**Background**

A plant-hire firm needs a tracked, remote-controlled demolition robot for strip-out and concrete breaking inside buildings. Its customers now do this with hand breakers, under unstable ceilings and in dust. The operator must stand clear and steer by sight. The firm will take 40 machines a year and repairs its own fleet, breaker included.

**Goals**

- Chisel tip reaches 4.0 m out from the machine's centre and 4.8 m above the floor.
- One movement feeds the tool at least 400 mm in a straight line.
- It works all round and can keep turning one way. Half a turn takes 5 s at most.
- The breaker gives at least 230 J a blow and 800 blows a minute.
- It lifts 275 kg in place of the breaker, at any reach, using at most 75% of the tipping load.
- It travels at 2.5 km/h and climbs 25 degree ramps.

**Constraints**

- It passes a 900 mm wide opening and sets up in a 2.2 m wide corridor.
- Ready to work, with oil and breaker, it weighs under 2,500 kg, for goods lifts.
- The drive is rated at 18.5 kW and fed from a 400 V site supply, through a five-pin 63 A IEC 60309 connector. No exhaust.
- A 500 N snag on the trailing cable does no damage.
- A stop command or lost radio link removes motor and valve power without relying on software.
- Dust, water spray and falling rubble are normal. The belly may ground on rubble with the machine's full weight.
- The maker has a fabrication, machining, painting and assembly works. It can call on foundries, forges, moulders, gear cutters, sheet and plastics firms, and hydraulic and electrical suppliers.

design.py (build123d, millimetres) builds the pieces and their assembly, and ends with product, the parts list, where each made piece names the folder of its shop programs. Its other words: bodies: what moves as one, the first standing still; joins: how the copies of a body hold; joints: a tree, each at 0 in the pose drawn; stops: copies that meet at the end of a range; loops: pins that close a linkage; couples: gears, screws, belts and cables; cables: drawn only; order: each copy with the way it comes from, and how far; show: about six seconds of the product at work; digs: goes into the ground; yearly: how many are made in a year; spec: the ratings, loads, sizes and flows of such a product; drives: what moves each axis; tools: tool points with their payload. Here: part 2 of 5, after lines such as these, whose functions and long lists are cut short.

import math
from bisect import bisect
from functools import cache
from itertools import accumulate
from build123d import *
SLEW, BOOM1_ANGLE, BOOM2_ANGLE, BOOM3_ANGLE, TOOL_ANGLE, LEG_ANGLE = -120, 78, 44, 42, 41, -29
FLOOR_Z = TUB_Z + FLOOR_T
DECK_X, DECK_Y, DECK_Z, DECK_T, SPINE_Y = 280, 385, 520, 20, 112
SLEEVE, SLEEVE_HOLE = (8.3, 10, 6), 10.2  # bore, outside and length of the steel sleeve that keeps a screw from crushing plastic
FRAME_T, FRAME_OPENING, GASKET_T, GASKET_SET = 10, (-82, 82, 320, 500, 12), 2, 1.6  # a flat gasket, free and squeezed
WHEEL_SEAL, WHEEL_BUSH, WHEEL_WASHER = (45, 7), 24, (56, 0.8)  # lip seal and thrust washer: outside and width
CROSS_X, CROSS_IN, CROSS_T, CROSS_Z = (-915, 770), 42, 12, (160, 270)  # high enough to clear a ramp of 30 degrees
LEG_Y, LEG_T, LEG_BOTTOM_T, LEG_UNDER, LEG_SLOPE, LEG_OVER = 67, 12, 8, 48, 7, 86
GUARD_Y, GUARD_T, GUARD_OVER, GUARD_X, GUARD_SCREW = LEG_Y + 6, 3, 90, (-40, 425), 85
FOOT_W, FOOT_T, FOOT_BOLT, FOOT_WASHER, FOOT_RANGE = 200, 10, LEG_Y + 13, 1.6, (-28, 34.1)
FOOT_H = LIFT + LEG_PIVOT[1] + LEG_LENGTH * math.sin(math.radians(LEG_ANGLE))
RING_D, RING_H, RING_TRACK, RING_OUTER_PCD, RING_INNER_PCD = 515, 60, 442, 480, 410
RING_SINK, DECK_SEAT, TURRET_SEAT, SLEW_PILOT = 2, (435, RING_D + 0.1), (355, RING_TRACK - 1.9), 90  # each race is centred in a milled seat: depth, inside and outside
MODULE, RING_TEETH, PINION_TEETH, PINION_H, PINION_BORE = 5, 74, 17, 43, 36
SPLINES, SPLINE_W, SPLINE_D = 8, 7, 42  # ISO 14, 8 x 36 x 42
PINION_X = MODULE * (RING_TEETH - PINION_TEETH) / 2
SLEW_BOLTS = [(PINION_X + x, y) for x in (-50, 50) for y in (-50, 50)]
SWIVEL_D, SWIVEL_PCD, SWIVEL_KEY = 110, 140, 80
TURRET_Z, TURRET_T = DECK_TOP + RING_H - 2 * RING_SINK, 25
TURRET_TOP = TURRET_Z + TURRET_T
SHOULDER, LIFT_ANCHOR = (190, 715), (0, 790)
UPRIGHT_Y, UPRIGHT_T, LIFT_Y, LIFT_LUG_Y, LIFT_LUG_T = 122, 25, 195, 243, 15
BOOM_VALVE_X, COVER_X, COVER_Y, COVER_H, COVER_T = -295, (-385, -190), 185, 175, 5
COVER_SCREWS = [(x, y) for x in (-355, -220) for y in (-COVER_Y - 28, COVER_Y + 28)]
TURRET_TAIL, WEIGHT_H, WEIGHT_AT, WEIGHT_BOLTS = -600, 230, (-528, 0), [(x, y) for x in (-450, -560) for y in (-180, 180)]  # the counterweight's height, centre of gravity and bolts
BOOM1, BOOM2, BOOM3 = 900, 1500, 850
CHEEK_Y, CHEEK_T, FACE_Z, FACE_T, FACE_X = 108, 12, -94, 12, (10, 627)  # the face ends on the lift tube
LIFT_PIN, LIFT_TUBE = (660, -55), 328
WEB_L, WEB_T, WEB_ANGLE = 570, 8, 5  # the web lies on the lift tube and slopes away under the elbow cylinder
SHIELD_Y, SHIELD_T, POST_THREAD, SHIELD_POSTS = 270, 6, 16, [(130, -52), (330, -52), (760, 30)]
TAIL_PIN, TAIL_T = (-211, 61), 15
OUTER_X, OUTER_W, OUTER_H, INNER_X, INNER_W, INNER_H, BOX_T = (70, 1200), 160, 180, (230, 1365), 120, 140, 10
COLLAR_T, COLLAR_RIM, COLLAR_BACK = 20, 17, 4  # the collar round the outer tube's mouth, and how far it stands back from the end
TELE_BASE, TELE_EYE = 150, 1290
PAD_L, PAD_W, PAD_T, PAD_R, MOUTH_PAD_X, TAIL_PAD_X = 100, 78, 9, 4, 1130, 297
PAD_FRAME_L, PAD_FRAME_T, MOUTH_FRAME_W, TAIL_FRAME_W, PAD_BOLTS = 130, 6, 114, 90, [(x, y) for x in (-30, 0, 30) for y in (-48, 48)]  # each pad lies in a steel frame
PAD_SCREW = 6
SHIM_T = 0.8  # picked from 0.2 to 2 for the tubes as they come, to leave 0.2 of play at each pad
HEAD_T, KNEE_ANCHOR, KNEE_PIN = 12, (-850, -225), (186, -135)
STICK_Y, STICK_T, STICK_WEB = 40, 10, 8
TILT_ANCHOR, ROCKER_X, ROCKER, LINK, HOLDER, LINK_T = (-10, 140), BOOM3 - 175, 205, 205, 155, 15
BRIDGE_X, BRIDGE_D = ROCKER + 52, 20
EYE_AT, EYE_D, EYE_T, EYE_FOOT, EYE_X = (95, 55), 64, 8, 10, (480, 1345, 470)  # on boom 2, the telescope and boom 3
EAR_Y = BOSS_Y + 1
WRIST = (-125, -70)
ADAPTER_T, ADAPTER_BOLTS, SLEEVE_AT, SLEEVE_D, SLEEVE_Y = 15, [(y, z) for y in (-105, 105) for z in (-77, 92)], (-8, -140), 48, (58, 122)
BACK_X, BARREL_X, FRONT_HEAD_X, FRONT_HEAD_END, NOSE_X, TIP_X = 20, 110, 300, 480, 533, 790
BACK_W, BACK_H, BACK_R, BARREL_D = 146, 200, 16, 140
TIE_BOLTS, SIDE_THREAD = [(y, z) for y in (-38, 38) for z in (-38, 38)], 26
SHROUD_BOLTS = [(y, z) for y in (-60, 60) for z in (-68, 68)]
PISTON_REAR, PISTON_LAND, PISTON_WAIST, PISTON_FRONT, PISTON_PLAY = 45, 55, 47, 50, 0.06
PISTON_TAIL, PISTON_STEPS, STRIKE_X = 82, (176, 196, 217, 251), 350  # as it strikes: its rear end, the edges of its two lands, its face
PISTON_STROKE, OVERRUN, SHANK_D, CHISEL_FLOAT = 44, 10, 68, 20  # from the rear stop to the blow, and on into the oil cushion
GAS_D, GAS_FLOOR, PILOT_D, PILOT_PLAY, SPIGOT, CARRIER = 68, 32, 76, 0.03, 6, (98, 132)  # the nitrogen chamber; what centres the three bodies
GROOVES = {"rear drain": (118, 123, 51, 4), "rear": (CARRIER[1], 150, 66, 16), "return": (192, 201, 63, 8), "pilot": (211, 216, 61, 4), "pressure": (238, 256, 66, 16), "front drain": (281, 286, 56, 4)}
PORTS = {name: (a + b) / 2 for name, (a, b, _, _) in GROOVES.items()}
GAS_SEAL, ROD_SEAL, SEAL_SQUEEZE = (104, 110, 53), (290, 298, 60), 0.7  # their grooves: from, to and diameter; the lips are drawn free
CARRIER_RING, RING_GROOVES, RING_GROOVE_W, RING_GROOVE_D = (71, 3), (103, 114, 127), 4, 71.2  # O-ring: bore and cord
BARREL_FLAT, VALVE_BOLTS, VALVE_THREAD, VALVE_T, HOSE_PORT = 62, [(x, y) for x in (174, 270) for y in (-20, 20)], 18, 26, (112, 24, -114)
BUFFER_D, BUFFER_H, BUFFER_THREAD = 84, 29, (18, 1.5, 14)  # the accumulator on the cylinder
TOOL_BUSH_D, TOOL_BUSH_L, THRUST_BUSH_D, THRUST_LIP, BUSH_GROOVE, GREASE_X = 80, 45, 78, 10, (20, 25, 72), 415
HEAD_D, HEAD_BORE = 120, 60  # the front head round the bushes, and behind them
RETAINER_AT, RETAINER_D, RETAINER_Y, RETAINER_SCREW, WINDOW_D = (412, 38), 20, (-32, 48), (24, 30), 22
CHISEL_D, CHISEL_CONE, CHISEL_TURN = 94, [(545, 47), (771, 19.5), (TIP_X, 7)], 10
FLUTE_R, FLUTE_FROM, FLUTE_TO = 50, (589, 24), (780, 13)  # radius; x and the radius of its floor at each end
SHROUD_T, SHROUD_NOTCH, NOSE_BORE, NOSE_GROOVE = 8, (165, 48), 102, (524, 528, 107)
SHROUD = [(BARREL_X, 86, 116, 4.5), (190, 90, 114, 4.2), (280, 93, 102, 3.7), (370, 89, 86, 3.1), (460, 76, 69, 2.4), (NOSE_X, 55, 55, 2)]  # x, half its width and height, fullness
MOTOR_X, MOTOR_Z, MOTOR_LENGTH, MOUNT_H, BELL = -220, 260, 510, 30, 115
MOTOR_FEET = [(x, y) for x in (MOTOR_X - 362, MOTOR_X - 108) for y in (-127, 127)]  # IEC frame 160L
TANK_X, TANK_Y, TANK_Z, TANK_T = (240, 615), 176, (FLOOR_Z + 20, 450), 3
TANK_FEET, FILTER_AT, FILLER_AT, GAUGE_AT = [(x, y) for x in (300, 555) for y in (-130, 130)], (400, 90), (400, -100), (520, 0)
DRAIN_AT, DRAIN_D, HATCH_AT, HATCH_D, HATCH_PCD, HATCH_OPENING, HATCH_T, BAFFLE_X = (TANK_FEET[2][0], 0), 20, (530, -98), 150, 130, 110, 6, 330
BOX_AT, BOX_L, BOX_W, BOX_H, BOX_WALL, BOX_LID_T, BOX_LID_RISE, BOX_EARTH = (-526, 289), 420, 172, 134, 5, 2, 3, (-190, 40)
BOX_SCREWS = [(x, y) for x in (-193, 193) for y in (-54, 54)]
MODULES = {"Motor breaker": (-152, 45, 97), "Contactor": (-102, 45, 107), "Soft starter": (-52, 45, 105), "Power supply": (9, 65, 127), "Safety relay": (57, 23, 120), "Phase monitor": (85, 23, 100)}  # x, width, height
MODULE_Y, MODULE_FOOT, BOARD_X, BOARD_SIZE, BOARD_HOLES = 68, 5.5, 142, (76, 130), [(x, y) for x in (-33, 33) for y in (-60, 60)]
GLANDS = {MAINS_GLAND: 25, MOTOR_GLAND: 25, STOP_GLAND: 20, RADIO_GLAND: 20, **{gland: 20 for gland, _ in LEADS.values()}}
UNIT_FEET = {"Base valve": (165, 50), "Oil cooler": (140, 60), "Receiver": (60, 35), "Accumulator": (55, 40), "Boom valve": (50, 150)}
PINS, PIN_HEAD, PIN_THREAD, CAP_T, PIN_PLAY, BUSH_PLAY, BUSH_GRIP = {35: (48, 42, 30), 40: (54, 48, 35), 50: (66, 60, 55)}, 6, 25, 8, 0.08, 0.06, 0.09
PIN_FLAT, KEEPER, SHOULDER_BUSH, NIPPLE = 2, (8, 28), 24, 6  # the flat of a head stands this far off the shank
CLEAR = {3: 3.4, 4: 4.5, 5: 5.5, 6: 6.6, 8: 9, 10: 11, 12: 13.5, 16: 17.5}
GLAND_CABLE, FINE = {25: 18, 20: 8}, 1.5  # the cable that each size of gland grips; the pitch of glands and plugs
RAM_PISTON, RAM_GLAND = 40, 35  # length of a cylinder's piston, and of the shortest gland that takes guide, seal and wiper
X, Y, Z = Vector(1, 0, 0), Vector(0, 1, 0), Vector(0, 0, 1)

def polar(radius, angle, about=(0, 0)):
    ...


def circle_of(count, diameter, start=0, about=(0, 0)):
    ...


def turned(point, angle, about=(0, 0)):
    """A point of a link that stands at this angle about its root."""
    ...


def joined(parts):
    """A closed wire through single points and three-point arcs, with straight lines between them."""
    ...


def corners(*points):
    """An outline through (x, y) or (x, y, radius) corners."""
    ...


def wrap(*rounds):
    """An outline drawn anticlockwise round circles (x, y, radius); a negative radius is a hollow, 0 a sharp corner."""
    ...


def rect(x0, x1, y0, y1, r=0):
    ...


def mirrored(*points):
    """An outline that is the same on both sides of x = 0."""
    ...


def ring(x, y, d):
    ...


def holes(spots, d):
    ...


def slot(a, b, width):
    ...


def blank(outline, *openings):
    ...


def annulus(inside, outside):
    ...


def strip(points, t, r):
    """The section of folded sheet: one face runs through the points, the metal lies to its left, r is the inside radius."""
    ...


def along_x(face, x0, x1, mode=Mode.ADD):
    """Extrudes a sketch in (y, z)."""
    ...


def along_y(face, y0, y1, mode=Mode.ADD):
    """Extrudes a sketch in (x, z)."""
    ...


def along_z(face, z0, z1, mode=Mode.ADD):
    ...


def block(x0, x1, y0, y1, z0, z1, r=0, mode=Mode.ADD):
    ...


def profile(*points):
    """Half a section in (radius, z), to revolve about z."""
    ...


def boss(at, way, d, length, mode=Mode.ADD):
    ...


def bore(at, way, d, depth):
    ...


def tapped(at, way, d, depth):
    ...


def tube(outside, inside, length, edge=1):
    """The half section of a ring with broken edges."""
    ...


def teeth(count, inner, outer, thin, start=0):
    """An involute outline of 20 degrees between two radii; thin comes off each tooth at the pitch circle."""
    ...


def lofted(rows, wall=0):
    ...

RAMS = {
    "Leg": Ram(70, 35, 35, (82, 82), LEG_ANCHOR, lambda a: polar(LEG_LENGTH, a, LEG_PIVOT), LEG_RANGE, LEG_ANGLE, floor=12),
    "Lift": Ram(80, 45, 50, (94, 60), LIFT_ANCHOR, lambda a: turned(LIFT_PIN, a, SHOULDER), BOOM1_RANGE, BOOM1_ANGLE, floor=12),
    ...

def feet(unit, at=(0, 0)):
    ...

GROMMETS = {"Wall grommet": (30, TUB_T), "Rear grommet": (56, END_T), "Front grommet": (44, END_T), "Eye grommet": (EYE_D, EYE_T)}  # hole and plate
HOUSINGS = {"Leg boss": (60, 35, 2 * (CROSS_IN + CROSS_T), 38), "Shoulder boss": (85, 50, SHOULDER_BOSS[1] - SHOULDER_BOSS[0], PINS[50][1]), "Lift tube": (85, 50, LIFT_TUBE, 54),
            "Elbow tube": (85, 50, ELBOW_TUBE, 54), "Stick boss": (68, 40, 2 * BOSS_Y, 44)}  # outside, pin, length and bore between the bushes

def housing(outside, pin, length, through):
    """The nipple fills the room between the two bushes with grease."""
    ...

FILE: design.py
FOOT_BOLTS = [(x, y) for x in (-FOOT_BOLT, FOOT_BOLT) for y in (-FOOT_BOLT, FOOT_BOLT)]


def make_foot_plate():
    with BuildPart() as p:
        extrude(blank(rect(-FOOT_W / 2, FOOT_W / 2, -FOOT_W / 2, FOOT_W / 2, 10), *holes(FOOT_BOLTS, CLEAR[8])), FOOT_T)
    return p.part


def make_foot_sole():  # a wear plate that is changed
    with BuildPart() as p:
        extrude(blank(rect(-FOOT_W / 2, FOOT_W / 2, -FOOT_W / 2, FOOT_W / 2, 10), *holes(FOOT_BOLTS, 8), ring(0, 0, 110)), FOOT_T)
    return p.part


def make_foot_lug():
    drop = 2 * FOOT_T - FOOT_H
    with BuildPart() as p:
        extrude(blank(wrap((-42, drop, 0), (42, drop, 0), (0, 0, 32)), ring(0, 0, 35)), CROSS_T)
    return p.part


# ---------------------------------------------------------------- slew and turret
RING_BOLTS = [q for k, q in enumerate(circle_of(24, RING_INNER_PCD)) if k % 6 != 3]  # none under the uprights


def make_slew_outer_race():
    r = RING_TRACK / 2
    with BuildPart() as p:
        revolve(profile((r + 1, 0), (RING_D / 2, 0), (RING_D / 2, RING_H - 6), (r + 1, RING_H - 6), (r + 1, 34.05), (r + 6.05, 34.05), (r + 6.05, 21.95), (r + 1, 21.95)), Axis.Z)
        extrude([blank(h) for h in holes(circle_of(20, RING_OUTER_PCD, 9), CLEAR[12])], RING_H, mode=Mode.SUBTRACT)
        extrude([Plane.XY.offset(37) * blank(h) for h in holes(circle_of(20, RING_OUTER_PCD, 9), 20)], RING_H, mode=Mode.SUBTRACT)
    return p.part


RING_START = -SLEW  # a tooth space of the ring faces the pinion


def make_slew_inner_race():
    r, pitch = RING_TRACK / 2, MODULE * RING_TEETH / 2
    with BuildPart() as p:
        revolve(profile((150, 6), (r - 1, 6), (r - 1, 22), (r + 6, 22), (r + 6, 34), (r - 1, 34), (r - 1, RING_H), (150, RING_H)), Axis.Z)
        extrude(blank(teeth(RING_TEETH, pitch - 0.8 * MODULE, pitch + 1.25 * MODULE, -0.2, RING_START)), RING_H, mode=Mode.SUBTRACT)
        extrude([Plane.XY.offset(RING_H - 26) * blank(h) for h in holes(RING_BOLTS, 12)], 26, mode=Mode.SUBTRACT)
    return p.part


PINION_BACKLASH = 0.2


def spline(play=0):
    """The teeth of the spline, without its core."""
    w, r = SPLINE_W / 2 - play, SPLINE_D / 2 - 5 * play
    return corners(*(turned(q, 360 * k / SPLINES) for k in range(SPLINES) for q in ((15, -w), (r, -w), (r, w), (15, w))))


def make_slew_pinion():
    pitch = MODULE * PINION_TEETH / 2
    with BuildPart() as p:
        extrude(blank(teeth(PINION_TEETH, pitch - 1.25 * MODULE, pitch + MODULE, PINION_BACKLASH), ring(0, 0, PINION_BORE)), PINION_H)
        fillet([e for e in p.edges().filter_by(Axis.Z) if abs(math.hypot(e.center().X, e.center().Y) - pitch + 1.25 * MODULE) < 0.01], MODULE / 2)
        along_z(blank(spline()), 0, PINION_H, Mode.SUBTRACT)
    return p.part


def make_slew_motor():  # z = 0 is the deck's underside
    with BuildPart() as p:
        extrude(blank(rect(-65, 65, -65, 65, 14), *holes([(x - PINION_X, y) for x, y in SLEW_BOLTS], CLEAR[12])), -15)
        revolve(profile((0, -245), (44, -245), (44, -130), (55, -125), (55, 0), (SLEW_PILOT / 2 - 0.02, 0), (SLEW_PILOT / 2 - 0.02, 13), (44, 14), (0, 14)), Axis.Z)
        bore((0, 0, 14), -Z, 48.1, 70)
        bore((0, 0, -40), -Z, 60.1, 16)
    return p.part


def make_slew_shaft():
    seat = DECK_T + 3
    with BuildPart() as p:
        revolve(profile((0, -55.9), (30, -55.9), (30, -40.1), (24, -40.1), (24, seat), (PINION_BORE / 2 - 0.01, seat), (PINION_BORE / 2 - 0.01, seat + PINION_H), (0, seat + PINION_H)), Axis.Z)
        along_z(blank(spline(0.03)), seat, seat + PINION_H - 1)
        bore((0, 0, seat + PINION_H), -Z, 10, 26)
    return p.part


def make_swivel_housing():  # z = 0 is the deck's top; the slip ring sits in the cap below
    with BuildPart() as p:
        revolve(profile((0, -195), (32, -195), (32, -160), (SWIVEL_D / 2, -160), (SWIVEL_D / 2, 0), (82, 0), (82, 12), (40.05, 12), (40.05, -130), (45.05, -130), (45.05, -145), (0, -145)), Axis.Z)
        for x, y in circle_of(4, SWIVEL_PCD, 45):
            bore((x, y, 0), Z, CLEAR[10], 12)
    return p.part


def make_swivel_spindle():  # its square head is driven by the turret's base
    k = SWIVEL_KEY / 2 - 0.3
    with BuildPart() as p:
        revolve(profile((0, -144.9), (45, -144.9), (45, -130.1), (40, -130.1), (40, 40), (0, 40)), Axis.Z)
        block(-k, k, -k, k, 40, 125, 12)
    return p.part


def make_turret_base():
    outline = mirrored((85, 375, 15), (100, 275, 15), (175, 275, 20), (272, 130, 30), (272, -140, 60), (228, TURRET_TAIL, 25))
    k = SWIVEL_KEY / 2
    threads = holes(feet("Boom valve", (BOOM_VALVE_X, 0)) + COVER_SCREWS, 8)
    with BuildPart() as p:
        extrude(blank(outline.rotate(Axis.Z, -90), *holes(RING_BOLTS, CLEAR[12]), *holes(WEIGHT_BOLTS, CLEAR[16]), rect(-k, k, -k, k, 12), *threads), TURRET_T)
        along_z(annulus(*TURRET_SEAT), 0, RING_SINK, Mode.SUBTRACT)
    return p.part


def make_counterweight():  # no wider than the tracks, and within 690 of the slew axis to clear the raised front legs
    outline = mirrored((390, -415, 15), (390, -560, 30), (200, -660, 30))
    with BuildPart() as p:
        extrude(blank(outline.rotate(Axis.Z, -90)), WEIGHT_H)
        for x, y in WEIGHT_BOLTS:
            tapped((x, y, 0), Z, 16, 36)
        tapped((*WEIGHT_AT, WEIGHT_H), -Z, 16, 30)  # takes a lifting eye
    return p.part


def make_turret_upright():
    with BuildPart() as p:
        extrude(blank(wrap((-120, TURRET_TOP, 0), (250, TURRET_TOP, 0), (*SHOULDER, 62), (*LIFT_ANCHOR, 55)), *holes([SHOULDER, LIFT_ANCHOR], 50)), UPRIGHT_T)
    return p.part


def make_lift_lug():
    with BuildPart() as p:
        extrude(blank(wrap((-110, TURRET_TOP, 0), (70, TURRET_TOP, 0), (*LIFT_ANCHOR, 52)), ring(*LIFT_ANCHOR, 50)), LIFT_LUG_T)
    return p.part


def make_valve_cover():  # a hat over the boom's valves
    y, h, t = COVER_Y, COVER_H, COVER_T
    with BuildPart() as p:
        along_x(strip([(-y - 42, 0), (-y + t, 0), (-y + t, h - t), (y - t, h - t), (y - t, 0), (y + 42, 0)], t, 10), *COVER_X)
        for x, y in COVER_SCREWS:
            bore((x, y, 0), Z, CLEAR[8], t)
    return p.part


def make_cover_back():
    y = COVER_Y - COVER_T
    with BuildPart() as p:
        extrude(blank(mirrored((y, 16), (y, COVER_H - COVER_T, 10)), *[slot((-110, z), (110, z), 10) for z in (70, 95, 120)]), COVER_T)
    return p.part


# ---------------------------------------------------------------- booms
def make_shoulder_cheek():
    outline = wrap((0, 0, 70), (30, -80, 20), (LIFT_PIN[0], LIFT_PIN[1], 55), (BOOM1, 0, 68), (450, 40, 60), (183, 134, -80))  # the hollow clears the cap of the lift cylinder's pin
    with BuildPart() as p:
        extrude(blank(outline, *holes([(0, 0), LIFT_PIN], 85.4), ring(BOOM1, 0, 50)), CHEEK_T)
    return p.part


def make_shoulder_face():
    x0, x1 = FACE_X
    half = [(x0, 58), (x0, CHEEK_Y), (x1, CHEEK_Y)]
    with BuildPart() as p:
        extrude(blank(corners(*half, *((x, -y) for x, y in half[::-1]), (x0 + 75, -58, 14), (x0 + 75, 58, 14)), wrap((385, 0, 42), (500, 0, 22))), FACE_T)
    return p.part


def make_shoulder_web():  # closes boom 1 to a box against the twist of slewing; the box drains at its root
    with BuildPart() as p:
        extrude(blank(rect(-WEB_L, 0, -CHEEK_Y, CHEEK_Y)), WEB_T)
    return p.part


def make_shoulder_boss():  # the pair is bored in line after welding
    return housing(*HOUSINGS["Shoulder boss"])


def make_lift_tube():
    return housing(*HOUSINGS["Lift tube"])


def make_elbow_doubler():
    with BuildPart() as p:
        extrude(blank(ring(0, 0, 104), ring(0, 0, 50)), CHEEK_T)
    return p.part


def make_shield_post():
    length = SHIELD_Y - CHEEK_Y - CHEEK_T
    with BuildPart() as p:
        revolve(profile((0, 0), (12, 0), (12.5, 0.5), (12.5, length - 0.5), (12, length), (0, length)), Axis.Z)
        tapped((0, 0, length), -Z, 8, POST_THREAD)
    return p.part


SHIELD_FOLDS, SHIELD_R = (-80, 215), 15


def shield(side):
    """The guard outside a lift cylinder."""
    y, (front, back) = SHIELD_Y + SHIELD_T, SHIELD_FOLDS
    points = [polar(95, 225, (y, front)), (y, front), (y, back), polar(110, 150, (y, back))]
    lip = Plane((0, side * y, front), x_dir=X, z_dir=(0, side, -1))
    with BuildPart() as p:
        along_x(strip([(side * u, v) for u, v in points][::side], SHIELD_T, SHIELD_R), 20, 800)
        along_y(blank(corners((0, -30), (20, -30), (430, back - 30), (430, 400), (0, 400))), -400, 400, Mode.SUBTRACT)
        extrude(lip * blank(corners((0, -side * 20), (20, -side * 20), (140, -side * 100), (0, -side * 100))), 10, both=True, mode=Mode.SUBTRACT)
        for x, z in SHIELD_POSTS:
            bore((x, side * SHIELD_Y, z), Y * side, SLEEVE_HOLE, SHIELD_T)
    return p.part


def make_left_shield():
    return shield(1)


def make_right_shield():
    return shield(-1)


GUIDE_X, GUIDE_T, GUIDE_EYE = 820, 10, (283, -20)


def make_hose_guide():
    y, (u, v) = CHEEK_Y + CHEEK_T, GUIDE_EYE
    with BuildPart() as p:
        extrude(blank(corners((y, v - 18), (u - 75, v - 18, 20), (u - 55, v - 30, 20), (u + 45, v - 30, 20), (u + 45, v + 30, 20), (y, v + 30)), rect(u - 45, u + 33, v - 19, v + 19, 12)), GUIDE_T)
    return p.part


def make_hose_eye():
    with BuildPart() as p:
        extrude(blank(wrap((-20, 0, 0), (20, 0, 0), (*EYE_AT, EYE_D / 2 + 10)), ring(*EYE_AT, EYE_D)), EYE_T)
    return p.part


def box_section(w, h):
    return blank(rect(-w / 2, w / 2, -h / 2, h / 2, 2 * BOX_T), rect(BOX_T - w / 2, w / 2 - BOX_T, BOX_T - h / 2, h / 2 - BOX_T, BOX_T))


def box_faces(w, h):
    """The middle of each outer face of a box section, and its outward direction."""
    return [(Vector(0, 0, s * h / 2), Z * s) for s in (1, -1)] + [(Vector(0, s * w / 2, 0), Y * s) for s in (1, -1)]


def make_outer_tube():
    with BuildPart() as p:
        along_x(box_section(OUTER_W, OUTER_H), *OUTER_X)
        bore((TELE_BASE, -OUTER_W / 2, 0), Y, 35, OUTER_W)
        for middle, out in box_faces(OUTER_W, OUTER_H):
            for x, y in PAD_BOLTS:
                bore(middle + X * (MOUTH_PAD_X + x) + out.cross(X) * y, -out, CLEAR[PAD_SCREW], BOX_T)
    return p.part


def make_inner_tube():
    with BuildPart() as p:
        along_x(box_section(INNER_W, INNER_H), *INNER_X)
        bore((TELE_EYE, -INNER_W / 2, 0), Y, 35, INNER_W)
    return p.part


def make_mouth_collar():
    w, h = OUTER_W / 2 + 0.15, OUTER_H / 2 + 0.15
    with BuildPart() as p:
        extrude(blank(rect(-w - COLLAR_RIM, w + COLLAR_RIM, -h - COLLAR_RIM, h + COLLAR_RIM, 2 * BOX_T + COLLAR_RIM), rect(-w, w, -h, h, 2 * BOX_T)), COLLAR_T)
    return p.part


def pad_outline(play=0):
    return rect(-PAD_L / 2 - play, PAD_L / 2 + play, -PAD_W / 2 - play, PAD_W / 2 + play, PAD_R)


def make_slide_pad():
    with BuildPart() as p:
        extrude(blank(pad_outline()), PAD_T)
    return p.part


def make_pad_shim():
    with BuildPart() as p:
        extrude(blank(pad_outline()), SHIM_T)
    return p.part


def pad_frame(width, threads=()):
    """The pad's drag bears on the frame with the whole of its end."""
    with BuildPart() as p:
        extrude(blank(rect(-PAD_FRAME_L / 2, PAD_FRAME_L / 2, -width / 2, width / 2, 6), pad_outline(0.2), *holes(threads, PAD_SCREW)), PAD_FRAME_T)
    return p.part


def make_mouth_frame():
    return pad_frame(MOUTH_FRAME_W, PAD_BOLTS)


def make_tail_frame():
    return pad_frame(TAIL_FRAME_W)


def make_tail_plate():
    with BuildPart() as p:
        extrude(blank(wrap((*TAIL_PIN, 55), (0, 0, 105), (420, 0, 45)), ring(0, 0, 85.4), ring(*TAIL_PIN, 50), ring(TELE_BASE, 0, 35)), TAIL_T)
    return p.part


TAIL_SPACER = OUTER_W / 2 - 36


def make_elbow_tube():
    return housing(*HOUSINGS["Elbow tube"])


def make_tail_spacer():
    with BuildPart() as p:
        revolve(tube(85, 50.2, TAIL_SPACER), Axis.Z)
    return p.part


def make_head_cheek():  # x from the knee pin; the arm reaches back under the outer tube to the knee cylinder
    outline = wrap((0, 0, 66), (-278, 40, 10), (-312, -88, -24), (*KNEE_ANCHOR, 48), (-250, -165, 55))
    with BuildPart() as p:
        extrude(blank(outline, *holes([(0, 0), KNEE_ANCHOR], 40), ring(TELE_EYE - BOOM2, 0, 35)), HEAD_T)
    return p.part


def make_stick_side():
    outline = wrap((0, 0, 58), (102, -92, -32), (*KNEE_PIN, 42), (330, -160, -100), (BOOM3, 0, 45), (150, 140, -80), (*TILT_ANCHOR, 40))
    with BuildPart() as p:
        extrude(blank(outline, *holes([(0, 0), (ROCKER_X, 0), (BOOM3, 0)], 68.4), *holes([KNEE_PIN, TILT_ANCHOR], 40)), STICK_T)
    return p.part


STICK_WEB_X, STICK_WEB_Z, STICK_TAPER = (70, 800), 45, 0.7


def make_stick_web():
    with BuildPart() as p:
        extrude(blank(rect(*STICK_WEB_X, -STICK_Y, STICK_Y), ring(ROCKER_X, 0, 22)), STICK_WEB)
    return p.part


def make_stick_boss():
    return housing(*HOUSINGS["Stick boss"])


def make_rocker():
    with BuildPart() as p:
        extrude(blank(wrap((0, 0, 36), (ROCKER / 2, -180, -158), (ROCKER, 0, 36), (BRIDGE_X, 0, 22), (ROCKER - 1, 0, 36)), *holes([(0, 0), (ROCKER, 0)], 40), ring(BRIDGE_X, 0, BRIDGE_D + 0.3)), LINK_T)
    return p.part


def make_rocker_bridge():
    with BuildPart() as p:
        extrude(blank(ring(0, 0, BRIDGE_D)), 2 * (EAR_Y + LINK_T))
    return p.part


def make_link_plate():
    with BuildPart() as p:
        extrude(blank(wrap((0, 0, 37), (LINK / 2, -150, -134), (LINK, 0, 45)), ring(0, 0, PINS[40][1]), ring(LINK, 0, 68.4)), LINK_T)
    return p.part


def make_holder_ear():  # x and z from the wrist pin
    face = -WRIST[0] - ADAPTER_T
    with BuildPart() as p:
        extrude(blank(wrap((0, 0, 44), (face, -38, 0), (face, HOLDER + 28, 0), (0, HOLDER, 40)), *holes([(0, 0), (0, HOLDER)], 40)), LINK_T)
    return p.part


def breaker_plate():
    """The outline of adapter and flange, with an ear at each bolt."""
    (y, low), (_, high) = ADAPTER_BOLTS[2:]
    right = [(y + 7, -116, 0), (y, low, 25), (y + 32, low + 42, -20), (y + 32, high - 42, -20), (y, high, 25), (y - 14, 110, 14)]
    return wrap(*right, *((-u, v, r) for u, v, r in right[::-1]))


def make_adapter_plate():
    with BuildPart() as p:
        extrude(blank(breaker_plate(), *holes(ADAPTER_BOLTS, CLEAR[16]), *holes([*TIE_BOLTS, (0, 0)], 28), *holes(SHROUD_BOLTS, 20)), ADAPTER_T)
    return p.part


def make_adapter_sleeve():
    with BuildPart() as p:
        revolve(tube(SLEEVE_D, 36, SLEEVE_Y[1] - SLEEVE_Y[0]), Axis.Z)
    return p.part


# ---------------------------------------------------------------- breaker: its pieces stand on z, which is the chisel's axis; their x is across and their y is up
def make_breaker_flange():
    with BuildPart() as p:
        extrude(blank(breaker_plate(), *holes(ADAPTER_BOLTS + TIE_BOLTS, CLEAR[16]), *holes(SHROUD_BOLTS, CLEAR[12]), ring(0, 0, 28)), BACK_X)
    return p.part


SIDE_BOLT = FRONT_HEAD_X + 20


LEAD_IN = 1.5  # eases the O-rings into their bores


def make_back_head():  # closed behind, so that no joint but the seal carrier's holds the gas
    r = PILOT_D / 2
    with BuildPart() as p:
        block(-BACK_W / 2, BACK_W / 2, -BACK_H / 2, BACK_H / 2, BACK_X, BARREL_X, BACK_R)
        revolve(profile((0, GAS_FLOOR), (GAS_D / 2, GAS_FLOOR), (GAS_D / 2, CARRIER[0]), (r, CARRIER[0]), (r, BARREL_X - LEAD_IN), (r + LEAD_IN, BARREL_X), (0, BARREL_X)), Axis.Z, mode=Mode.SUBTRACT)
        for spots, d in ((TIE_BOLTS, CLEAR[16]), (SHROUD_BOLTS, CLEAR[12]), ([(0, 0)], 10)):
            for x, y in spots:
                bore((x, y, BACK_X), Z, d, BARREL_X)
    return p.part


def sunk(d, a, b, floor):
    """The corners of a ring groove from a to b in a round face."""
    return [(d / 2, a), (floor / 2, a), (floor / 2, b), (d / 2, b)]


CARRIER_ENDS = CARRIER[0] + 0.1, CARRIER[1]
CARRIER_GROOVES = sorted([(z - RING_GROOVE_W / 2, z + RING_GROOVE_W / 2, RING_GROOVE_D) for z in RING_GROOVES] + [(*GROOVES["rear drain"][:2], RING_GROOVE_D)])


def carrier_profile():
    (a, b), d, r = CARRIER_ENDS, PILOT_D - PILOT_PLAY, PISTON_REAR / 2
    outside = [q for groove in CARRIER_GROOVES for q in sunk(d, *groove)]
    inside = [q for groove in (GAS_SEAL, GROOVES["rear drain"][:3]) for q in sunk(PISTON_REAR, *groove)]
    return profile((r + 0.5, a), (d / 2 - 0.5, a), (d / 2, a + 0.5), *outside, (d / 2, b - 0.5), (d / 2 - 0.5, b), (r + 0.5, b), (r, b - 0.5), *inside[::-1], (r, a + 0.5))


def make_seal_carrier():  # guides the piston's tail, and centres the back head on the cylinder
    with BuildPart() as p:
        revolve(carrier_profile(), Axis.Z)
        bore((0, 0, PORTS["rear drain"]), -Y, GROOVES["rear drain"][3], PILOT_D)
    return p.part


LAND_END, BARREL_END = PISTON_STEPS[-1] + OVERRUN, FRONT_HEAD_X + SPIGOT
LAND_GROOVES, ROD_GROOVES = [GROOVES[name][:3] for name in ("return", "pilot", "pressure")], [GROOVES["front drain"][:3], ROD_SEAL]


def cylinder_profile():
    r, a, b, pilot, spigot, rod = BARREL_D / 2, BARREL_X, FRONT_HEAD_X, PILOT_D / 2, (PILOT_D - PILOT_PLAY) / 2, PISTON_FRONT / 2
    inside = [(pilot + LEAD_IN, a), (pilot, a + LEAD_IN), (pilot, CARRIER[1]), *sunk(PISTON_LAND, *GROOVES["rear"][:3])[1:], *(q for groove in LAND_GROOVES for q in sunk(PISTON_LAND, *groove)),
              (PISTON_LAND / 2, LAND_END), (rod, LAND_END), *(q for groove in ROD_GROOVES for q in sunk(PISTON_FRONT, *groove)), (rod, BARREL_END)]
    return profile((r - 1, a), (r, a + 1), (r, b - 1), (r - 1, b), (spigot, b), (spigot, BARREL_END - 1), (spigot - 1, BARREL_END), *inside[::-1])


def make_breaker_cylinder():  # the valve lies on its lower flat, the accumulator on its upper one
    d, pitch, depth = BUFFER_THREAD
    with BuildPart() as p:
        revolve(cylinder_profile(), Axis.Z)
        block(-BARREL_D, BARREL_D, -BARREL_FLAT, BARREL_FLAT, BARREL_X, BARREL_END, mode=Mode.INTERSECT)
        for x, y in TIE_BOLTS:
            bore((x, y, BARREL_X), Z, CLEAR[16], FRONT_HEAD_X - BARREL_X)
        for name, z in PORTS.items():
            bore((0, 0, z), -Y, GROOVES[name][3], BARREL_FLAT)
        for z, x in VALVE_BOLTS:
            tapped((x, -BARREL_FLAT, z), Y, 10, VALVE_THREAD)
        bore((0, 0, PORTS["pressure"]), Y, d - pitch, BARREL_FLAT)
        bore((0, BARREL_FLAT, PORTS["pressure"]), -Y, d, depth)
    return p.part


THRUST_X = STRIKE_X - THRUST_LIP


def head_profile():
    r, a, b, s, step = BARREL_D / 2, FRONT_HEAD_X, FRONT_HEAD_END, TOOL_BUSH_D / 2, STRIKE_X + TOOL_BUSH_L
    return profile((r - 1, a), (r, a + 1), (r, a + 45), (HEAD_D / 2, a + 75), (HEAD_D / 2, b - 40), (53, b), (s + 1, b), (s, b - 1), (s, step + 2), (THRUST_BUSH_D / 2, step), (THRUST_BUSH_D / 2, THRUST_X),
                   (HEAD_BORE / 2, THRUST_X), (HEAD_BORE / 2, BARREL_END + 1), (PILOT_D / 2, BARREL_END + 1), (PILOT_D / 2, a + 0.5), (PILOT_D / 2 + 0.5, a))


def make_front_head():  # the nipple fills the room between the bushes with chisel paste
    with BuildPart() as p:
        revolve(head_profile(), Axis.Z)
        for x, y in TIE_BOLTS:
            tapped((x, y, FRONT_HEAD_X), Z, 16, SIDE_THREAD)
        bore((RETAINER_Y[0], RETAINER_AT[1], RETAINER_AT[0]), X, RETAINER_D + 0.2, BARREL_D)
        bore((0, 0, GREASE_X), X, NIPPLE, HEAD_D)
    return p.part


TOOL_BORE = SHANK_D + 0.3


def make_tool_bush():
    with BuildPart() as p:
        revolve(tube(TOOL_BUSH_D + BUSH_GRIP, TOOL_BORE, TOOL_BUSH_L), Axis.Z)
        revolve(profile(*sunk(SHANK_D, *BUSH_GROOVE)), Axis.Z, mode=Mode.SUBTRACT)
    return p.part


def make_thrust_bush():  # its lip takes the chisel's head, and a drift from behind when it is worn; z = 0 is that seat
    r, lip, inside = (THRUST_BUSH_D + BUSH_GRIP) / 2, PISTON_FRONT / 2 + 1, TOOL_BORE / 2
    with BuildPart() as p:
        revolve(profile((lip, -THRUST_LIP), (r - 1, -THRUST_LIP), (r, 1 - THRUST_LIP), (r, TOOL_BUSH_L - 1), (r - 1, TOOL_BUSH_L), (inside + 1, TOOL_BUSH_L), (inside, TOOL_BUSH_L - 1), (inside, 1.5), (inside - 1.5, 0), (lip, 0)), Axis.Z)
        revolve(profile(*sunk(SHANK_D, *BUSH_GROOVE)), Axis.Z, mode=Mode.SUBTRACT)
    return p.part


PISTON_LANDS = [((d - PISTON_PLAY) / 2, a, b) for d, a, b in ((PISTON_REAR, PISTON_TAIL, PISTON_STEPS[0]), (PISTON_LAND, *PISTON_STEPS[:2]), (PISTON_LAND, *PISTON_STEPS[2:]), (PISTON_FRONT, PISTON_STEPS[3], STRIKE_X))]  # radius, from, to


def make_piston():  # the waist joins the pilot groove to the return; the chamfer lets oil in behind the land at the rear stop
    (rear, a, b), (land, _, c), (_, d, e), (front, _, _) = PISTON_LANDS
    with BuildPart() as p:
        revolve(profile((0, a), (rear - 1, a), (rear, a + 2), (rear, b), (land - 2, b), (land, b + 1), *sunk(2 * land, c, d, PISTON_WAIST), (land, e), (front, e), (front, STRIKE_X - 2), (front - 1, STRIKE_X), (0, STRIKE_X)), Axis.Z)
    return p.part


def bite(d):
    """Half the length along which a round of this size about the retainer cuts the shank."""
    return math.sqrt((d / 2) ** 2 - (RETAINER_AT[1] - SHANK_D / 2) ** 2)


NOTCH_D, CHISEL_SPIN = RETAINER_D + 1, CHISEL_TURN - 45  # the retainer lies in a flat with round ends, which also keeps the chisel from turning

NOTCH_ENDS = RETAINER_AT[0] - CHISEL_FLOAT + bite(NOTCH_D) - bite(RETAINER_D), RETAINER_AT[0]


def chisel_profile():
    r = SHANK_D / 2
    return profile((0, STRIKE_X), (r - 2, STRIKE_X), (r, STRIKE_X + 2), (r, FRONT_HEAD_END + 6), (CHISEL_D / 2, FRONT_HEAD_END + 26), *((v, z) for z, v in CHISEL_CONE), (0, TIP_X))


def flute_axis():
    """Both ends of the axis of the flute that faces +x."""
    return [Vector(r + FLUTE_R, 0, z) for z, r in (FLUTE_FROM, FLUTE_TO)]


def make_chisel():
    start, end = flute_axis()
    run = (end - start).length + 30
    with BuildPart() as flute:
        revolve(Plane.XZ * blank(joined([[Vector(0, -FLUTE_R), Vector(*polar(FLUTE_R, -45)), Vector(FLUTE_R, 0)], [Vector(FLUTE_R, run)], [Vector(0, run)]])), Axis.Z)
    with BuildPart() as p:
        revolve(chisel_profile(), Axis.Z)
        for k in range(4):
            add(Rot(0, 0, 90 * k) * Plane(start, x_dir=Y, z_dir=end - start).location * flute.part, mode=Mode.SUBTRACT)
        extrude(Rot(0, 0, -CHISEL_SPIN) * (Plane.YZ * blank(slot(*((RETAINER_AT[1], z) for z in NOTCH_ENDS), NOTCH_D))), SHANK_D, both=True, mode=Mode.SUBTRACT)
    return p.part


SHROUD_FLANGE, SHROUD_LIP, SCREW_BOSS = 22, 14, (36, 62)  # the boss for the retainer's screw: diameter, and where it begins


def valve_notch():
    return blank(rect(BARREL_X - 30, SHROUD_NOTCH[0], -SHROUD_NOTCH[1], SHROUD_NOTCH[1], 16))


def buffer_notch():  # the flange passes over the accumulator
    return blank(mirrored((BUFFER_D / 2 + 3, 0), (BUFFER_D / 2 + 3, BARREL_FLAT + BUFFER_H + 3, 16)))


@cache
def shroud_room():
    """All that the shroud's core leaves open; x is along the chisel."""
    with BuildPart() as p:
        add(lofted(SHROUD, SHROUD_T))
        block(BARREL_X + SHROUD_FLANGE, NOSE_X - SHROUD_LIP, -150, 150, -150, 150, mode=Mode.INTERSECT)
        fillet(p.faces().sort_by(Axis.X)[0].edges(), 3)
        boss((BARREL_X - 1, 0, 0), X, BARREL_D + 6, SHROUD_FLANGE + 3)
        boss((NOSE_X - SHROUD_LIP - 25, 0, 0), X, NOSE_BORE, SHROUD_LIP + 26)
        along_z(valve_notch(), -130, -40)
        along_x(buffer_notch(), BARREL_X - 30, BARREL_X + SHROUD_FLANGE + 2)
        bore((RETAINER_AT[0], SCREW_BOSS[1], RETAINER_AT[1]), Y, SCREW_BOSS[0], 40)
    return p.part


def make_shroud():
    a, b, d = NOSE_GROOVE
    with BuildPart() as p:
        add(lofted(SHROUD))
        add(shroud_room(), mode=Mode.SUBTRACT)
        for y, z in SHROUD_BOLTS:
            bore((BARREL_X, y, z), X, 12, SHROUD_FLANGE)
        bore((RETAINER_AT[0], 0, RETAINER_AT[1]), Y, RETAINER_SCREW[0], SHROUD[0][2])  # the retainer comes out here
        bore((GREASE_X, 0, 0), Y, WINDOW_D, SHROUD[0][2])  # for the grease gun
        bore((a, 0, 0), X, d, b - a)  # holds the dust seal's rib
    return p.part


def make_dust_seal():  # z = 0 is the nose's face; only the thin lip touches the chisel
    (a, b, d), r, inside = NOSE_GROOVE, NOSE_BORE / 2, CHISEL_D / 2
    with BuildPart() as p:
        revolve(profile((inside + 1, -11), (r, -11), *sunk(NOSE_BORE, a - NOSE_X, b - NOSE_X, d), (r, 0), (r + 3, 0), (r + 3, 3, 2), (inside - 0.3, 3), (inside - 0.3, 2), (inside + 1, 1)), Axis.Z)
    return p.part


def piston_seal(groove, piston):
    a, b, d = groove
    with BuildPart() as p:
        revolve(tube(d, piston - 2 * SEAL_SQUEEZE, b - a, 0.5), Axis.Z)
    return p.part


def make_rod_seal():
    return piston_seal(ROD_SEAL, PISTON_FRONT)


def make_gas_seal():
    return piston_seal(GAS_SEAL, PISTON_REAR)


def make_carrier_ring():
    inside, cord = CARRIER_RING
    with BuildPart() as p:
        Torus((inside + cord) / 2, cord / 2)
    return p.part


def make_gas_valve():
    with BuildPart() as p:
        extrude(hexagon(17), 12)
        boss((0, 0, 0), -Z, 10, 12)
    return p.part


def make_retainer_screw():  # ISO 4028; z = 0 is the dog point, which clamps the retainer
    d, length = RETAINER_SCREW
    with BuildPart() as p:
        revolve(profile((0, 0), (9, 0), (9, 12), (d / 2, 13), (d / 2, length - 1.5), (d / 2 - 1.5, length), (0, length)), Axis.Z)
        along_z(hexagon(12), length - 10, length, Mode.SUBTRACT)
    return p.part


def make_breaker_accumulator():
    d, _, depth = BUFFER_THREAD
    with BuildPart() as p:
        revolve(profile((0, 3 - depth), (d / 2, 3 - depth), (d / 2, 0), (BUFFER_D / 2, 0, 3), (BUFFER_D / 2, BUFFER_H, 14), (0, BUFFER_H)), Axis.Z)
        bore((0, 0, 3 - depth), Z, 12, depth)
    return p.part


def make_breaker_valve():  # x along the chisel, z = 0 on the cylinder's flat; its head reaches out through the shroud to the hoses
    with BuildPart() as p:
        block(HOSE_PORT[0], ROD_SEAL[0] + 2, -32, 32, -VALVE_T, 0, 6)
        block(HOSE_PORT[0], SHROUD_NOTCH[0] - 8, -42, 42, HOSE_PORT[2] + BARREL_FLAT - 13, -10, 6)
        for x, y in VALVE_BOLTS:
            bore((x, y, 0), -Z, CLEAR[10], VALVE_T)
            bore((x, y, -15), -Z, 18, 11)
    return p.part


# ---------------------------------------------------------------- pins, bushes and cylinders
def pin(d, grip):
    """A headed pin whose far end takes a cap; the flat on its head lies against a keeper. z = 0 is under the head."""
    r, head = (d - PIN_PLAY) / 2, PINS[d][0] / 2
    with BuildPart() as p:
        revolve(profile((0, PIN_HEAD), (head - 1, PIN_HEAD), (head, PIN_HEAD - 1), (head, 0), (r, 0), (r, 3 - grip), (r - 1.5, -grip), (0, -grip)), Axis.Z)
        tapped((0, 0, -grip), Z, 10, PIN_THREAD)
        block(-head, -d / 2 - PIN_FLAT, -head, head, 0, PIN_HEAD, mode=Mode.SUBTRACT)
    return p.part


def make_keeper():
    with BuildPart() as p:
        block(-KEEPER[0], 0, -KEEPER[1] / 2, KEEPER[1] / 2, 0, PIN_HEAD)
    return p.part


def make_grease_nipple():  # DIN 71412 A
    with BuildPart() as p:
        extrude(hexagon(7), 3)
        revolve(profile((0, -5.5), (NIPPLE / 2, -5.5), (NIPPLE / 2, 3), (2.4, 5), (3.25, 7), (2, 9.5), (0, 9.5)), Axis.Z)
    return p.part


PIN_SIZES = {"Leg pin": (35, 2 * LEG_Y), "Anchor pin": (35, 2 * (CROSS_IN + CROSS_T)), "Shoulder pin": (50, 2 * (UPRIGHT_Y + UPRIGHT_T)), "Lift base pin": (50, LIFT_LUG_Y + LIFT_LUG_T - UPRIGHT_Y),
             "Lift pin": (50, 2 * LIFT_Y + RAMS["Lift"].eyes[1] + 1), "Elbow pin": (50, 2 * (CHEEK_Y + 2 * CHEEK_T)), "Tail pin": (50, OUTER_W + 2 * TAIL_T), "Telescope base pin": (35, OUTER_W + 2 * TAIL_T),
             "Telescope pin": (35, INNER_W + 2 * HEAD_T), "Knee pin": (40, INNER_W + 2 * HEAD_T), "Stick pin": (40, 2 * (STICK_Y + STICK_T)), "Wrist pin": (40, 2 * (EAR_Y + LINK_T))}


def make_leg_pin():
    return pin(*PIN_SIZES["Leg pin"])


def make_anchor_pin():
    return pin(*PIN_SIZES["Anchor pin"])


def make_shoulder_pin():
    return pin(*PIN_SIZES["Shoulder pin"])


def make_lift_base_pin():
    return pin(*PIN_SIZES["Lift base pin"])


def make_lift_pin():
    return pin(*PIN_SIZES["Lift pin"])


def make_elbow_pin():
    return pin(*PIN_SIZES["Elbow pin"])


def make_tail_pin():
    return pin(*PIN_SIZES["Tail pin"])


def make_telescope_base_pin():
    return pin(*PIN_SIZES["Telescope base pin"])


def make_telescope_pin():
    return pin(*PIN_SIZES["Telescope pin"])


def make_knee_pin():
    return pin(*PIN_SIZES["Knee pin"])


def make_stick_pin():
    return pin(*PIN_SIZES["Stick pin"])


def make_wrist_pin():
    return pin(*PIN_SIZES["Wrist pin"])


def cap(d):
    r = PINS[d][0] / 2
    with BuildPart() as p:
        revolve(profile((5.5, 0), (r, 0), (r, CAP_T - 1), (r - 1, CAP_T), (11.2, CAP_T), (5.5, CAP_T - 5.7)), Axis.Z)  # seat for ISO 10642 M10
    return p.part


def make_small_cap():
    return cap(35)


def make_middle_cap():
    return cap(40)


def make_large_cap():
    return cap(50)


def bush(d, length):
    """Its bore closes by the grip as it is pressed in."""
    with BuildPart() as p:
        revolve(tube(PINS[d][1] + BUSH_GRIP, d + BUSH_PLAY + BUSH_GRIP, length, 0.5), Axis.Z)
    return p.part


def make_small_bush():
    return bush(35, PINS[35][2])


def make_middle_bush():
    return bush(40, PINS[40][2])


def make_large_bush():
    return bush(50, PINS[50][2])


def make_shoulder_bush():
    return bush(50, SHOULDER_BUSH)


def make_wheel_bush():
    return bush(35, WHEEL_BUSH)


def make_link_bush():  # no grease reaches it, so it carries its own lubricant
    return bush(40, LINK_T)


def valve_block(name):
    """The load-holding valve on a barrel: from and to along it, half its width, and how high it stands."""
    ram = RAMS[name]
    return {"Leg": (60, 150, 28, GUARD_OVER), "Telescope": (40, 75, 22, 55), "Elbow": (300, 400, 30, 88), "Knee": (90, 170, 28, -72)}.get(name, (ram.cap_x + 40, ram.cap_x + 120, 26, ram.outside / 2 + 30))


def barrel(name):
    ram = RAMS[name]
    x0, x1, half, high = valve_block(name)
    with BuildPart() as p:
        boss((0, -ram.eyes[0] / 2, 0), Y, 2 * ram.eye_r, ram.eyes[0])
        boss((ram.pin / 2, 0, 0), X, 1.3 * ram.eye_r, ram.cap_x)
        boss((ram.cap_x, 0, 0), X, ram.outside, ram.gland_x - ram.cap_x)
        block(x0, x1, -half, half, min(high, 0), max(high, 0), 4)
        bore((0, -ram.eyes[0] / 2, 0), Y, ram.pin + BUSH_PLAY, ram.eyes[0])
        bore((ram.floor_x, 0, 0), X, ram.size, ram.stroke + RAM_PISTON)
        bore((ram.floor_x, 0, 0), X, ram.rod + 0.1, ram.gland_x)
        if name == "Leg":
            bore((GUARD_SCREW, 0, high), -Z, 12, 24)
    return p.part


def rod(name):
    ram = RAMS[name]
    piston = ram.floor_x - ram.closed
    with BuildPart() as p:
        boss((0, -ram.eyes[1] / 2, 0), Y, 2 * ram.eye_r, ram.eyes[1])
        boss((piston, 0, 0), X, ram.rod, -piston)
        boss((piston, 0, 0), X, ram.size - 0.1, RAM_PISTON)
        bore((0, -ram.eyes[1] / 2, 0), Y, ram.pin + BUSH_PLAY, ram.eyes[1])
    return p.part


# ---------------------------------------------------------------- power unit and oil
MOTOR_BOLTS, PUMP_BOLTS = circle_of(4, 300, 45), [(-73, 0), (73, 0)]  # IEC FF300; SAE B two-bolt


def make_motor():  # x = 0 is the flange's face, z = 0 the shaft
    fins = corners(*(polar(r, 10 * k + a) for k in range(36) for r, a in ((140, -2.5), (156, -1), (156, 1), (140, 2.5))))
    foot = FLOOR_Z + MOUNT_H - MOTOR_Z
    with BuildPart() as p:
        along_x(blank(fins), -410, -70)
        boss((-MOTOR_LENGTH, 0, 0), X, 312, 100)
        boss((-70, 0, 0), X, 250, 75)
        boss((-18, 0, 0), X, 350, 18)
        block(-220, -80, -70, 70, 130, 205, 10)
        for side in (-1, 1):
            block(-395, -85, *sorted((side * 75, side * 148)), foot, foot + 18)
            block(-395, -85, *sorted((side * 75, side * 100)), foot, -90)
        bore((5, 0, 0), -X, 42.1, 450)
        bore((-90, 0, 0), -X, 171, 260)
        for x, y in MOTOR_FEET:
            bore((x - MOTOR_X, y, foot), Z, 14.5, 18)
        for y, z in MOTOR_BOLTS:
            bore((0, y, z), -X, 18.5, 18)
    return p.part


def make_motor_rotor():
    with BuildPart() as p:
        boss((-444, 0, 0), X, 42, 504)
        boss((-349.9, 0, 0), X, 170, 259.8)
        block(15, 55, -6, 6, 0, 24)
    return p.part


def make_coupling():
    with BuildPart() as p:
        boss((10, 0, 0), X, 95, BELL - 22)
        bore((10, 0, 0), X, 42, 50)
        block(10, 60, -6, 6, 0, 24.3, mode=Mode.SUBTRACT)
        bore((BELL - 12, 0, 0), -X, 22.2, 32)
        block(BELL - 44, BELL - 12, -3.2, 3.2, 0, 14.3, mode=Mode.SUBTRACT)
    return p.part


def make_bell_housing():
    with BuildPart() as p:
        revolve(blank(corners((0, 125.05), (0, 175), (15, 175), (15, 130), (BELL - 22, 92), (BELL, 92), (BELL, 50.85), (BELL - 22, 50.85), (BELL - 22, 82), (8, 122), (8, 125.05))), Axis.X)
        for y, z in MOTOR_BOLTS:
            bore((0, y, z), X, CLEAR[16], 15)
        for y, z in PUMP_BOLTS:
            bore((BELL, y, z), -X, 12, 22)
    return p.part


def make_pump():  # x = 0 is its flange's face
    with BuildPart() as p:
        along_x(blank(wrap((-73, 0, 16), (0, 0, 62), (73, 0, 16), (0, 0.5, 62)), *holes(PUMP_BOLTS, 14)), 0, 14)
        boss((-9, 0, 0), X, 101.6, 9)
        along_x(blank(rect(-58, 58, -70, 70, 30)), 14, 195)
        block(80, 170, -100, -50, -20, 30, 6)
        bore((-9, 0, 0), X, 22.3, 60)
        bore((40, 0, 0), X, 80.1, 100)
    return p.part


def make_pump_shaft():
    with BuildPart() as p:
        boss((-44, 0, 0), X, 22.2, 90)
        boss((40.1, 0, 0), X, 80, 99.8)
        block(-40, -14, -3.2, 3.2, 0, 14)
    return p.part


def make_motor_mount():
    with BuildPart() as p:
        boss((0, 0, 0), Z, 50, MOUNT_H)
        boss((0, 0, MOUNT_H), Z, 12, 34)
        bore((0, 0, 0), Z, 12, 18)
    return p.part


SUCTION_AT = (0, 205)


def make_tank_shell():
    (x0, x1), (z0, z1) = TANK_X, TANK_Z
    inner = TANK_Y - TANK_T
    with BuildPart() as p:
        along_y(strip([(x0, z1), (x0, z0), (x1 - TANK_T, z0)], TANK_T, 6), -inner, inner)
        bore((x0, *SUCTION_AT), X, 42.4, TANK_T)
        bore((*DRAIN_AT, z0), Z, DRAIN_D + 4, TANK_T)
    return p.part


def make_tank_front():
    with BuildPart() as p:
        extrude(blank(rect(TANK_T - TANK_Y, TANK_Y - TANK_T, *TANK_Z)), TANK_T)
    return p.part


def make_tank_side():
    (x0, x1), (z0, z1) = TANK_X, TANK_Z
    with BuildPart() as p:
        extrude(blank(corners((x0, z1), (x0, z0, 9), (x1, z0), (x1, z1))), TANK_T)
    return p.part


FILTER_SCREWS, HATCH_SCREWS, LID_T = circle_of(2, 110, 0, FILTER_AT), circle_of(6, HATCH_PCD, 0, HATCH_AT), 8


def make_tank_lid():
    with BuildPart() as p:
        extrude(blank(rect(*TANK_X, -TANK_Y, TANK_Y), ring(*FILTER_AT, 81), *holes(FILTER_SCREWS, 8), *holes([FILLER_AT, GAUGE_AT], 24), ring(*HATCH_AT, HATCH_OPENING), *holes(HATCH_SCREWS, 6)), LID_T)
    return p.part


def make_tank_hatch():  # for cleaning
    with BuildPart() as p:
        extrude(blank(ring(*HATCH_AT, HATCH_D), *holes(HATCH_SCREWS, CLEAR[6])), HATCH_T)
    return p.part


def make_hatch_gasket():  # drawn free
    with BuildPart() as p:
        extrude(blank(ring(*HATCH_AT, HATCH_D), ring(*HATCH_AT, HATCH_OPENING), *holes(HATCH_SCREWS, CLEAR[6])), GASKET_T)
    return p.part


def make_tank_baffle():  # the oil from the filter goes round it to the suction stub
    with BuildPart() as p:
        extrude(blank(rect(-90, TANK_Y - TANK_T, TANK_Z[0] + TANK_T, TANK_Z[1] - 90)), TANK_T)
    return p.part


def tank_foot(*more):
    y = TANK_FEET[1][1]
    with BuildPart() as p:
        extrude(blank(rect(-25, 25, -y - 30, y + 30), *holes([(0, -y), (0, y)], 12), *more), TANK_Z[0] - FLOOR_Z)
    return p.part


def make_tank_foot():
    return tank_foot()


def make_drain_foot():  # welded tight all round
    return tank_foot(ring(0, 0, DRAIN_D))


def make_drain_plug():  # DIN 908
    with BuildPart() as p:
        revolve(profile((0, -14), (DRAIN_D / 2, -14), (DRAIN_D / 2, 0), (12.5, 0), (12.5, 5), (0, 5)), Axis.Z)
        along_z(hexagon(10), -2.5, 5, Mode.SUBTRACT)
    return p.part


def make_suction_stub():
    with BuildPart() as p:
        revolve(tube(42, 34, 45), Axis.Z)
    return p.part


def make_return_filter():
    with BuildPart() as p:
        extrude(blank(wrap((-55, 0, 12), (0, 0, 46), (55, 0, 12), (0, 0.5, 46)), *holes(circle_of(2, 110), CLEAR[8])), 10)
        revolve(profile((0, -230), (40, -230), (40, 10), (44, 10), (44, 50, 8), (0, 50)), Axis.Z)
    return p.part


def make_filler_breather():
    with BuildPart() as p:
        revolve(profile((0, -14), (12, -14), (12, 0), (18, 0), (18, 12), (34, 14), (34, 48, 8), (0, 48)), Axis.Z)
    return p.part


def make_oil_gauge():
    with BuildPart() as p:
        revolve(profile((0, -220), (6, -220), (6, -14), (12, -14), (12, 0), (18, 0), (18, 14), (10, 14), (10, 30), (0, 30)), Axis.Z)
    return p.part


def unit_base(unit):
    x, y = UNIT_FEET[unit]
    return blank(rect(-x - 12, x + 12, -y - 12, y + 12, 6), *holes(feet(unit), CLEAR[8]))


def valve_bank(unit, count, lengthwise):
    """Sections 40 wide between two end plates, each with its CAN actuator."""
    with BuildPart() as p:
        extrude(unit_base(unit), 10)
        with Locations(Rot(0, 0, 180 if lengthwise else 90)):
            with GridLocations(40, 1, count, 1):
                Box(39, 100, 95, align=(Align.CENTER, Align.CENTER, Align.MIN))
            with Locations((0, 60, 25)), GridLocations(40, 1, count, 1):
                Box(34, 36, 60, align=(Align.CENTER, Align.CENTER, Align.MIN))
            Box(40 * count + 24, 80, 85, align=(Align.CENTER, Align.CENTER, Align.MIN))
    return p.part


def make_base_valve():
    return valve_bank("Base valve", 7, True)


def make_boom_valve():
    return valve_bank("Boom valve", 6, False)


def make_oil_cooler():
    with BuildPart() as p:
        extrude(unit_base("Oil cooler"), 10)
        block(-125, 125, -80, 80, 0, 62)
        boss((0, 0, 62), Z, 156, 42)
        bore((0, 0, 104), -Z, 146, 30)
        boss((0, 0, 70), Z, 60, 32)
        with Locations((0, 0, 88)), PolarLocations(50, 7):
            Box(42, 30, 2, rotation=(30, 0, 0))
    return p.part


def make_accumulator():
    with BuildPart() as p:
        extrude(unit_base("Accumulator"), 10)
        block(-36, 36, -36, 36, 10, 45, 4)
        revolve(profile((0, 45), (46, 45, 30), (46, 135, 40), (0, 135)), Axis.Z)
    return p.part


# ---------------------------------------------------------------- electrics
def make_receiver():
    with BuildPart() as p:
        extrude(unit_base("Receiver"), 10)
        block(-48, 48, -45, 45, 10, 60, 8)
        boss((25, 0, 60), Z, 10, 45)
    return p.part


def make_electrics_box():
    x, y, t = BOX_L / 2, BOX_W / 2, BOX_WALL
    with BuildPart() as p:
        along_x(strip([(-y, BOX_H), (-y, 0), (y, 0), (y, BOX_H)], t, t), t - x, x - t)
        for spots, d in ((BOX_SCREWS, CLEAR[6]), ([(u, s * MODULE_Y) for u, *_ in MODULES.values() for s in (-1, 1)], 4), ([(BOARD_X + u, v) for u, v in BOARD_HOLES], 4.2)):
            for u, v in spots:
                bore((u, v, 0), Z, d, t)
        for (u, z), d in GLANDS.items():
            bore((u, -y, z), Y, d + 0.4, t)
        bore((BOX_EARTH[0], -y, BOX_EARTH[1]), Y, CLEAR[8], t)
    return p.part


def make_box_end():
    with BuildPart() as p:
        extrude(blank(mirrored((BOX_W / 2, 0, 2 * BOX_WALL), (BOX_W / 2, BOX_H)), ring(0, BOX_H - 18, 5)), BOX_WALL)
    return p.part


def make_lid_gasket():  # drawn free; the lid squeezes it by a quarter
    x, y, t = BOX_L / 2, BOX_W / 2, BOX_WALL
    with BuildPart() as p:
        extrude(blank(rect(1 - x, x - 1, 1 - y, y - 1), rect(t + 1 - x, x - t - 1, t + 1 - y, y - t - 1)), BOX_LID_RISE + 1)
    return p.part


def make_electrics_lid():
    x, y = BOX_L / 2, BOX_W / 2
    with BuildPart() as p:
        along_y(strip([(-x, -32), (-x, BOX_LID_RISE), (x, BOX_LID_RISE), (x, -32)], BOX_LID_T, 2), 3 - y, y - 3)
        along_x(strip([(-y - 1, -7), (-y - 1, BOX_LID_RISE), (y + 1, BOX_LID_RISE), (y + 1, -7)], BOX_LID_T, 2), 4 - x, x - 4)
        for side in (-1, 1):
            bore((side * x, 0, -18), X * side, CLEAR[5], BOX_LID_T)
    return p.part


def module(name):
    _, width, height = MODULES[name]
    with BuildPart() as p:
        extrude(blank(rect(-width / 2, width / 2, -MODULE_Y - 6, MODULE_Y + 6), *holes([(0, -MODULE_Y), (0, MODULE_Y)], CLEAR[4])), MODULE_FOOT)
        along_x(blank(mirrored((55, 5), (55, height - 35), (32, height - 35), (32, height))), -width / 2, width / 2)
    return p.part


def make_controller_board():
    w, h = BOARD_SIZE
    with BuildPart() as p:
        extrude(blank(rect(-w / 2, w / 2, -h / 2, h / 2, 2), *holes(BOARD_HOLES, 3.2)), 1.6)
    return p.part


def gland(d):
    with BuildPart() as p:
        extrude(blank(corners(*circle_of(6, d * 1.3))), 6)
        revolve(profile((0, -12), (d / 2, -12), (d / 2, 6), (d * 0.55, 6), (d * 0.55, 20, 4), (0, 20)), Axis.Z)
        bore((0, 0, -12), Z, GLAND_CABLE[d], 32)
    return p.part


def gland_nut(d):
    with BuildPart() as p:
        extrude(blank(corners(*circle_of(6, d * 1.3)), ring(0, 0, d)), 5)
    return p.part


def panel_unit(head, height, depth):
    """A control for a 22 mm panel hole; z = 0 is the panel's face."""
    with BuildPart() as p:
        revolve(profile((0, -depth), (10, -depth), (10, -18), (11, -18), (11, 0), (15, 0), (15, height / 2), (head / 2, height / 2), (head / 2, height, 5), (0, height)), Axis.Z)
    return p.part


def make_stop_button():
    return panel_unit(40, 30, 45)


def make_warning_lamp():
    return panel_unit(44, 28, 35)


def make_main_switch():
    with BuildPart() as p:
        add(panel_unit(40, 12, 50))
        block(-22, 22, -5, 5, 12, 26, 3)
    return p.part


def contact_block(w, h, depth, stem):
    """What clips on a control's stem behind the panel."""
    with BuildPart() as p:
        block(-w / 2, w / 2, -h / 2, h / 2, -depth, -19, 3)
        bore((0, 0, 0), -Z, 20, stem)
    return p.part


def make_switch_block():
    return contact_block(48, 56, 68, 50)


def make_stop_block():
    return contact_block(30, 40, 52, 45)


def grommet(name):
    d, t = GROMMETS[name]
    with BuildPart() as p:
        revolve(profile((d / 2 - 4, -t - 1, 1), (d / 2 + 0.3, -t - 1, 1), (d / 2 + 0.3, 0), (d / 2 + 4, 0), (d / 2 + 4, 3, 1), (d / 2 - 4, 3, 2)), Axis.Z)
    return p.part


def make_ring_nut():
    with BuildPart() as p:
        extrude(blank(corners(*circle_of(6, 31)), ring(0, 0, 22)), 7)
    return p.part
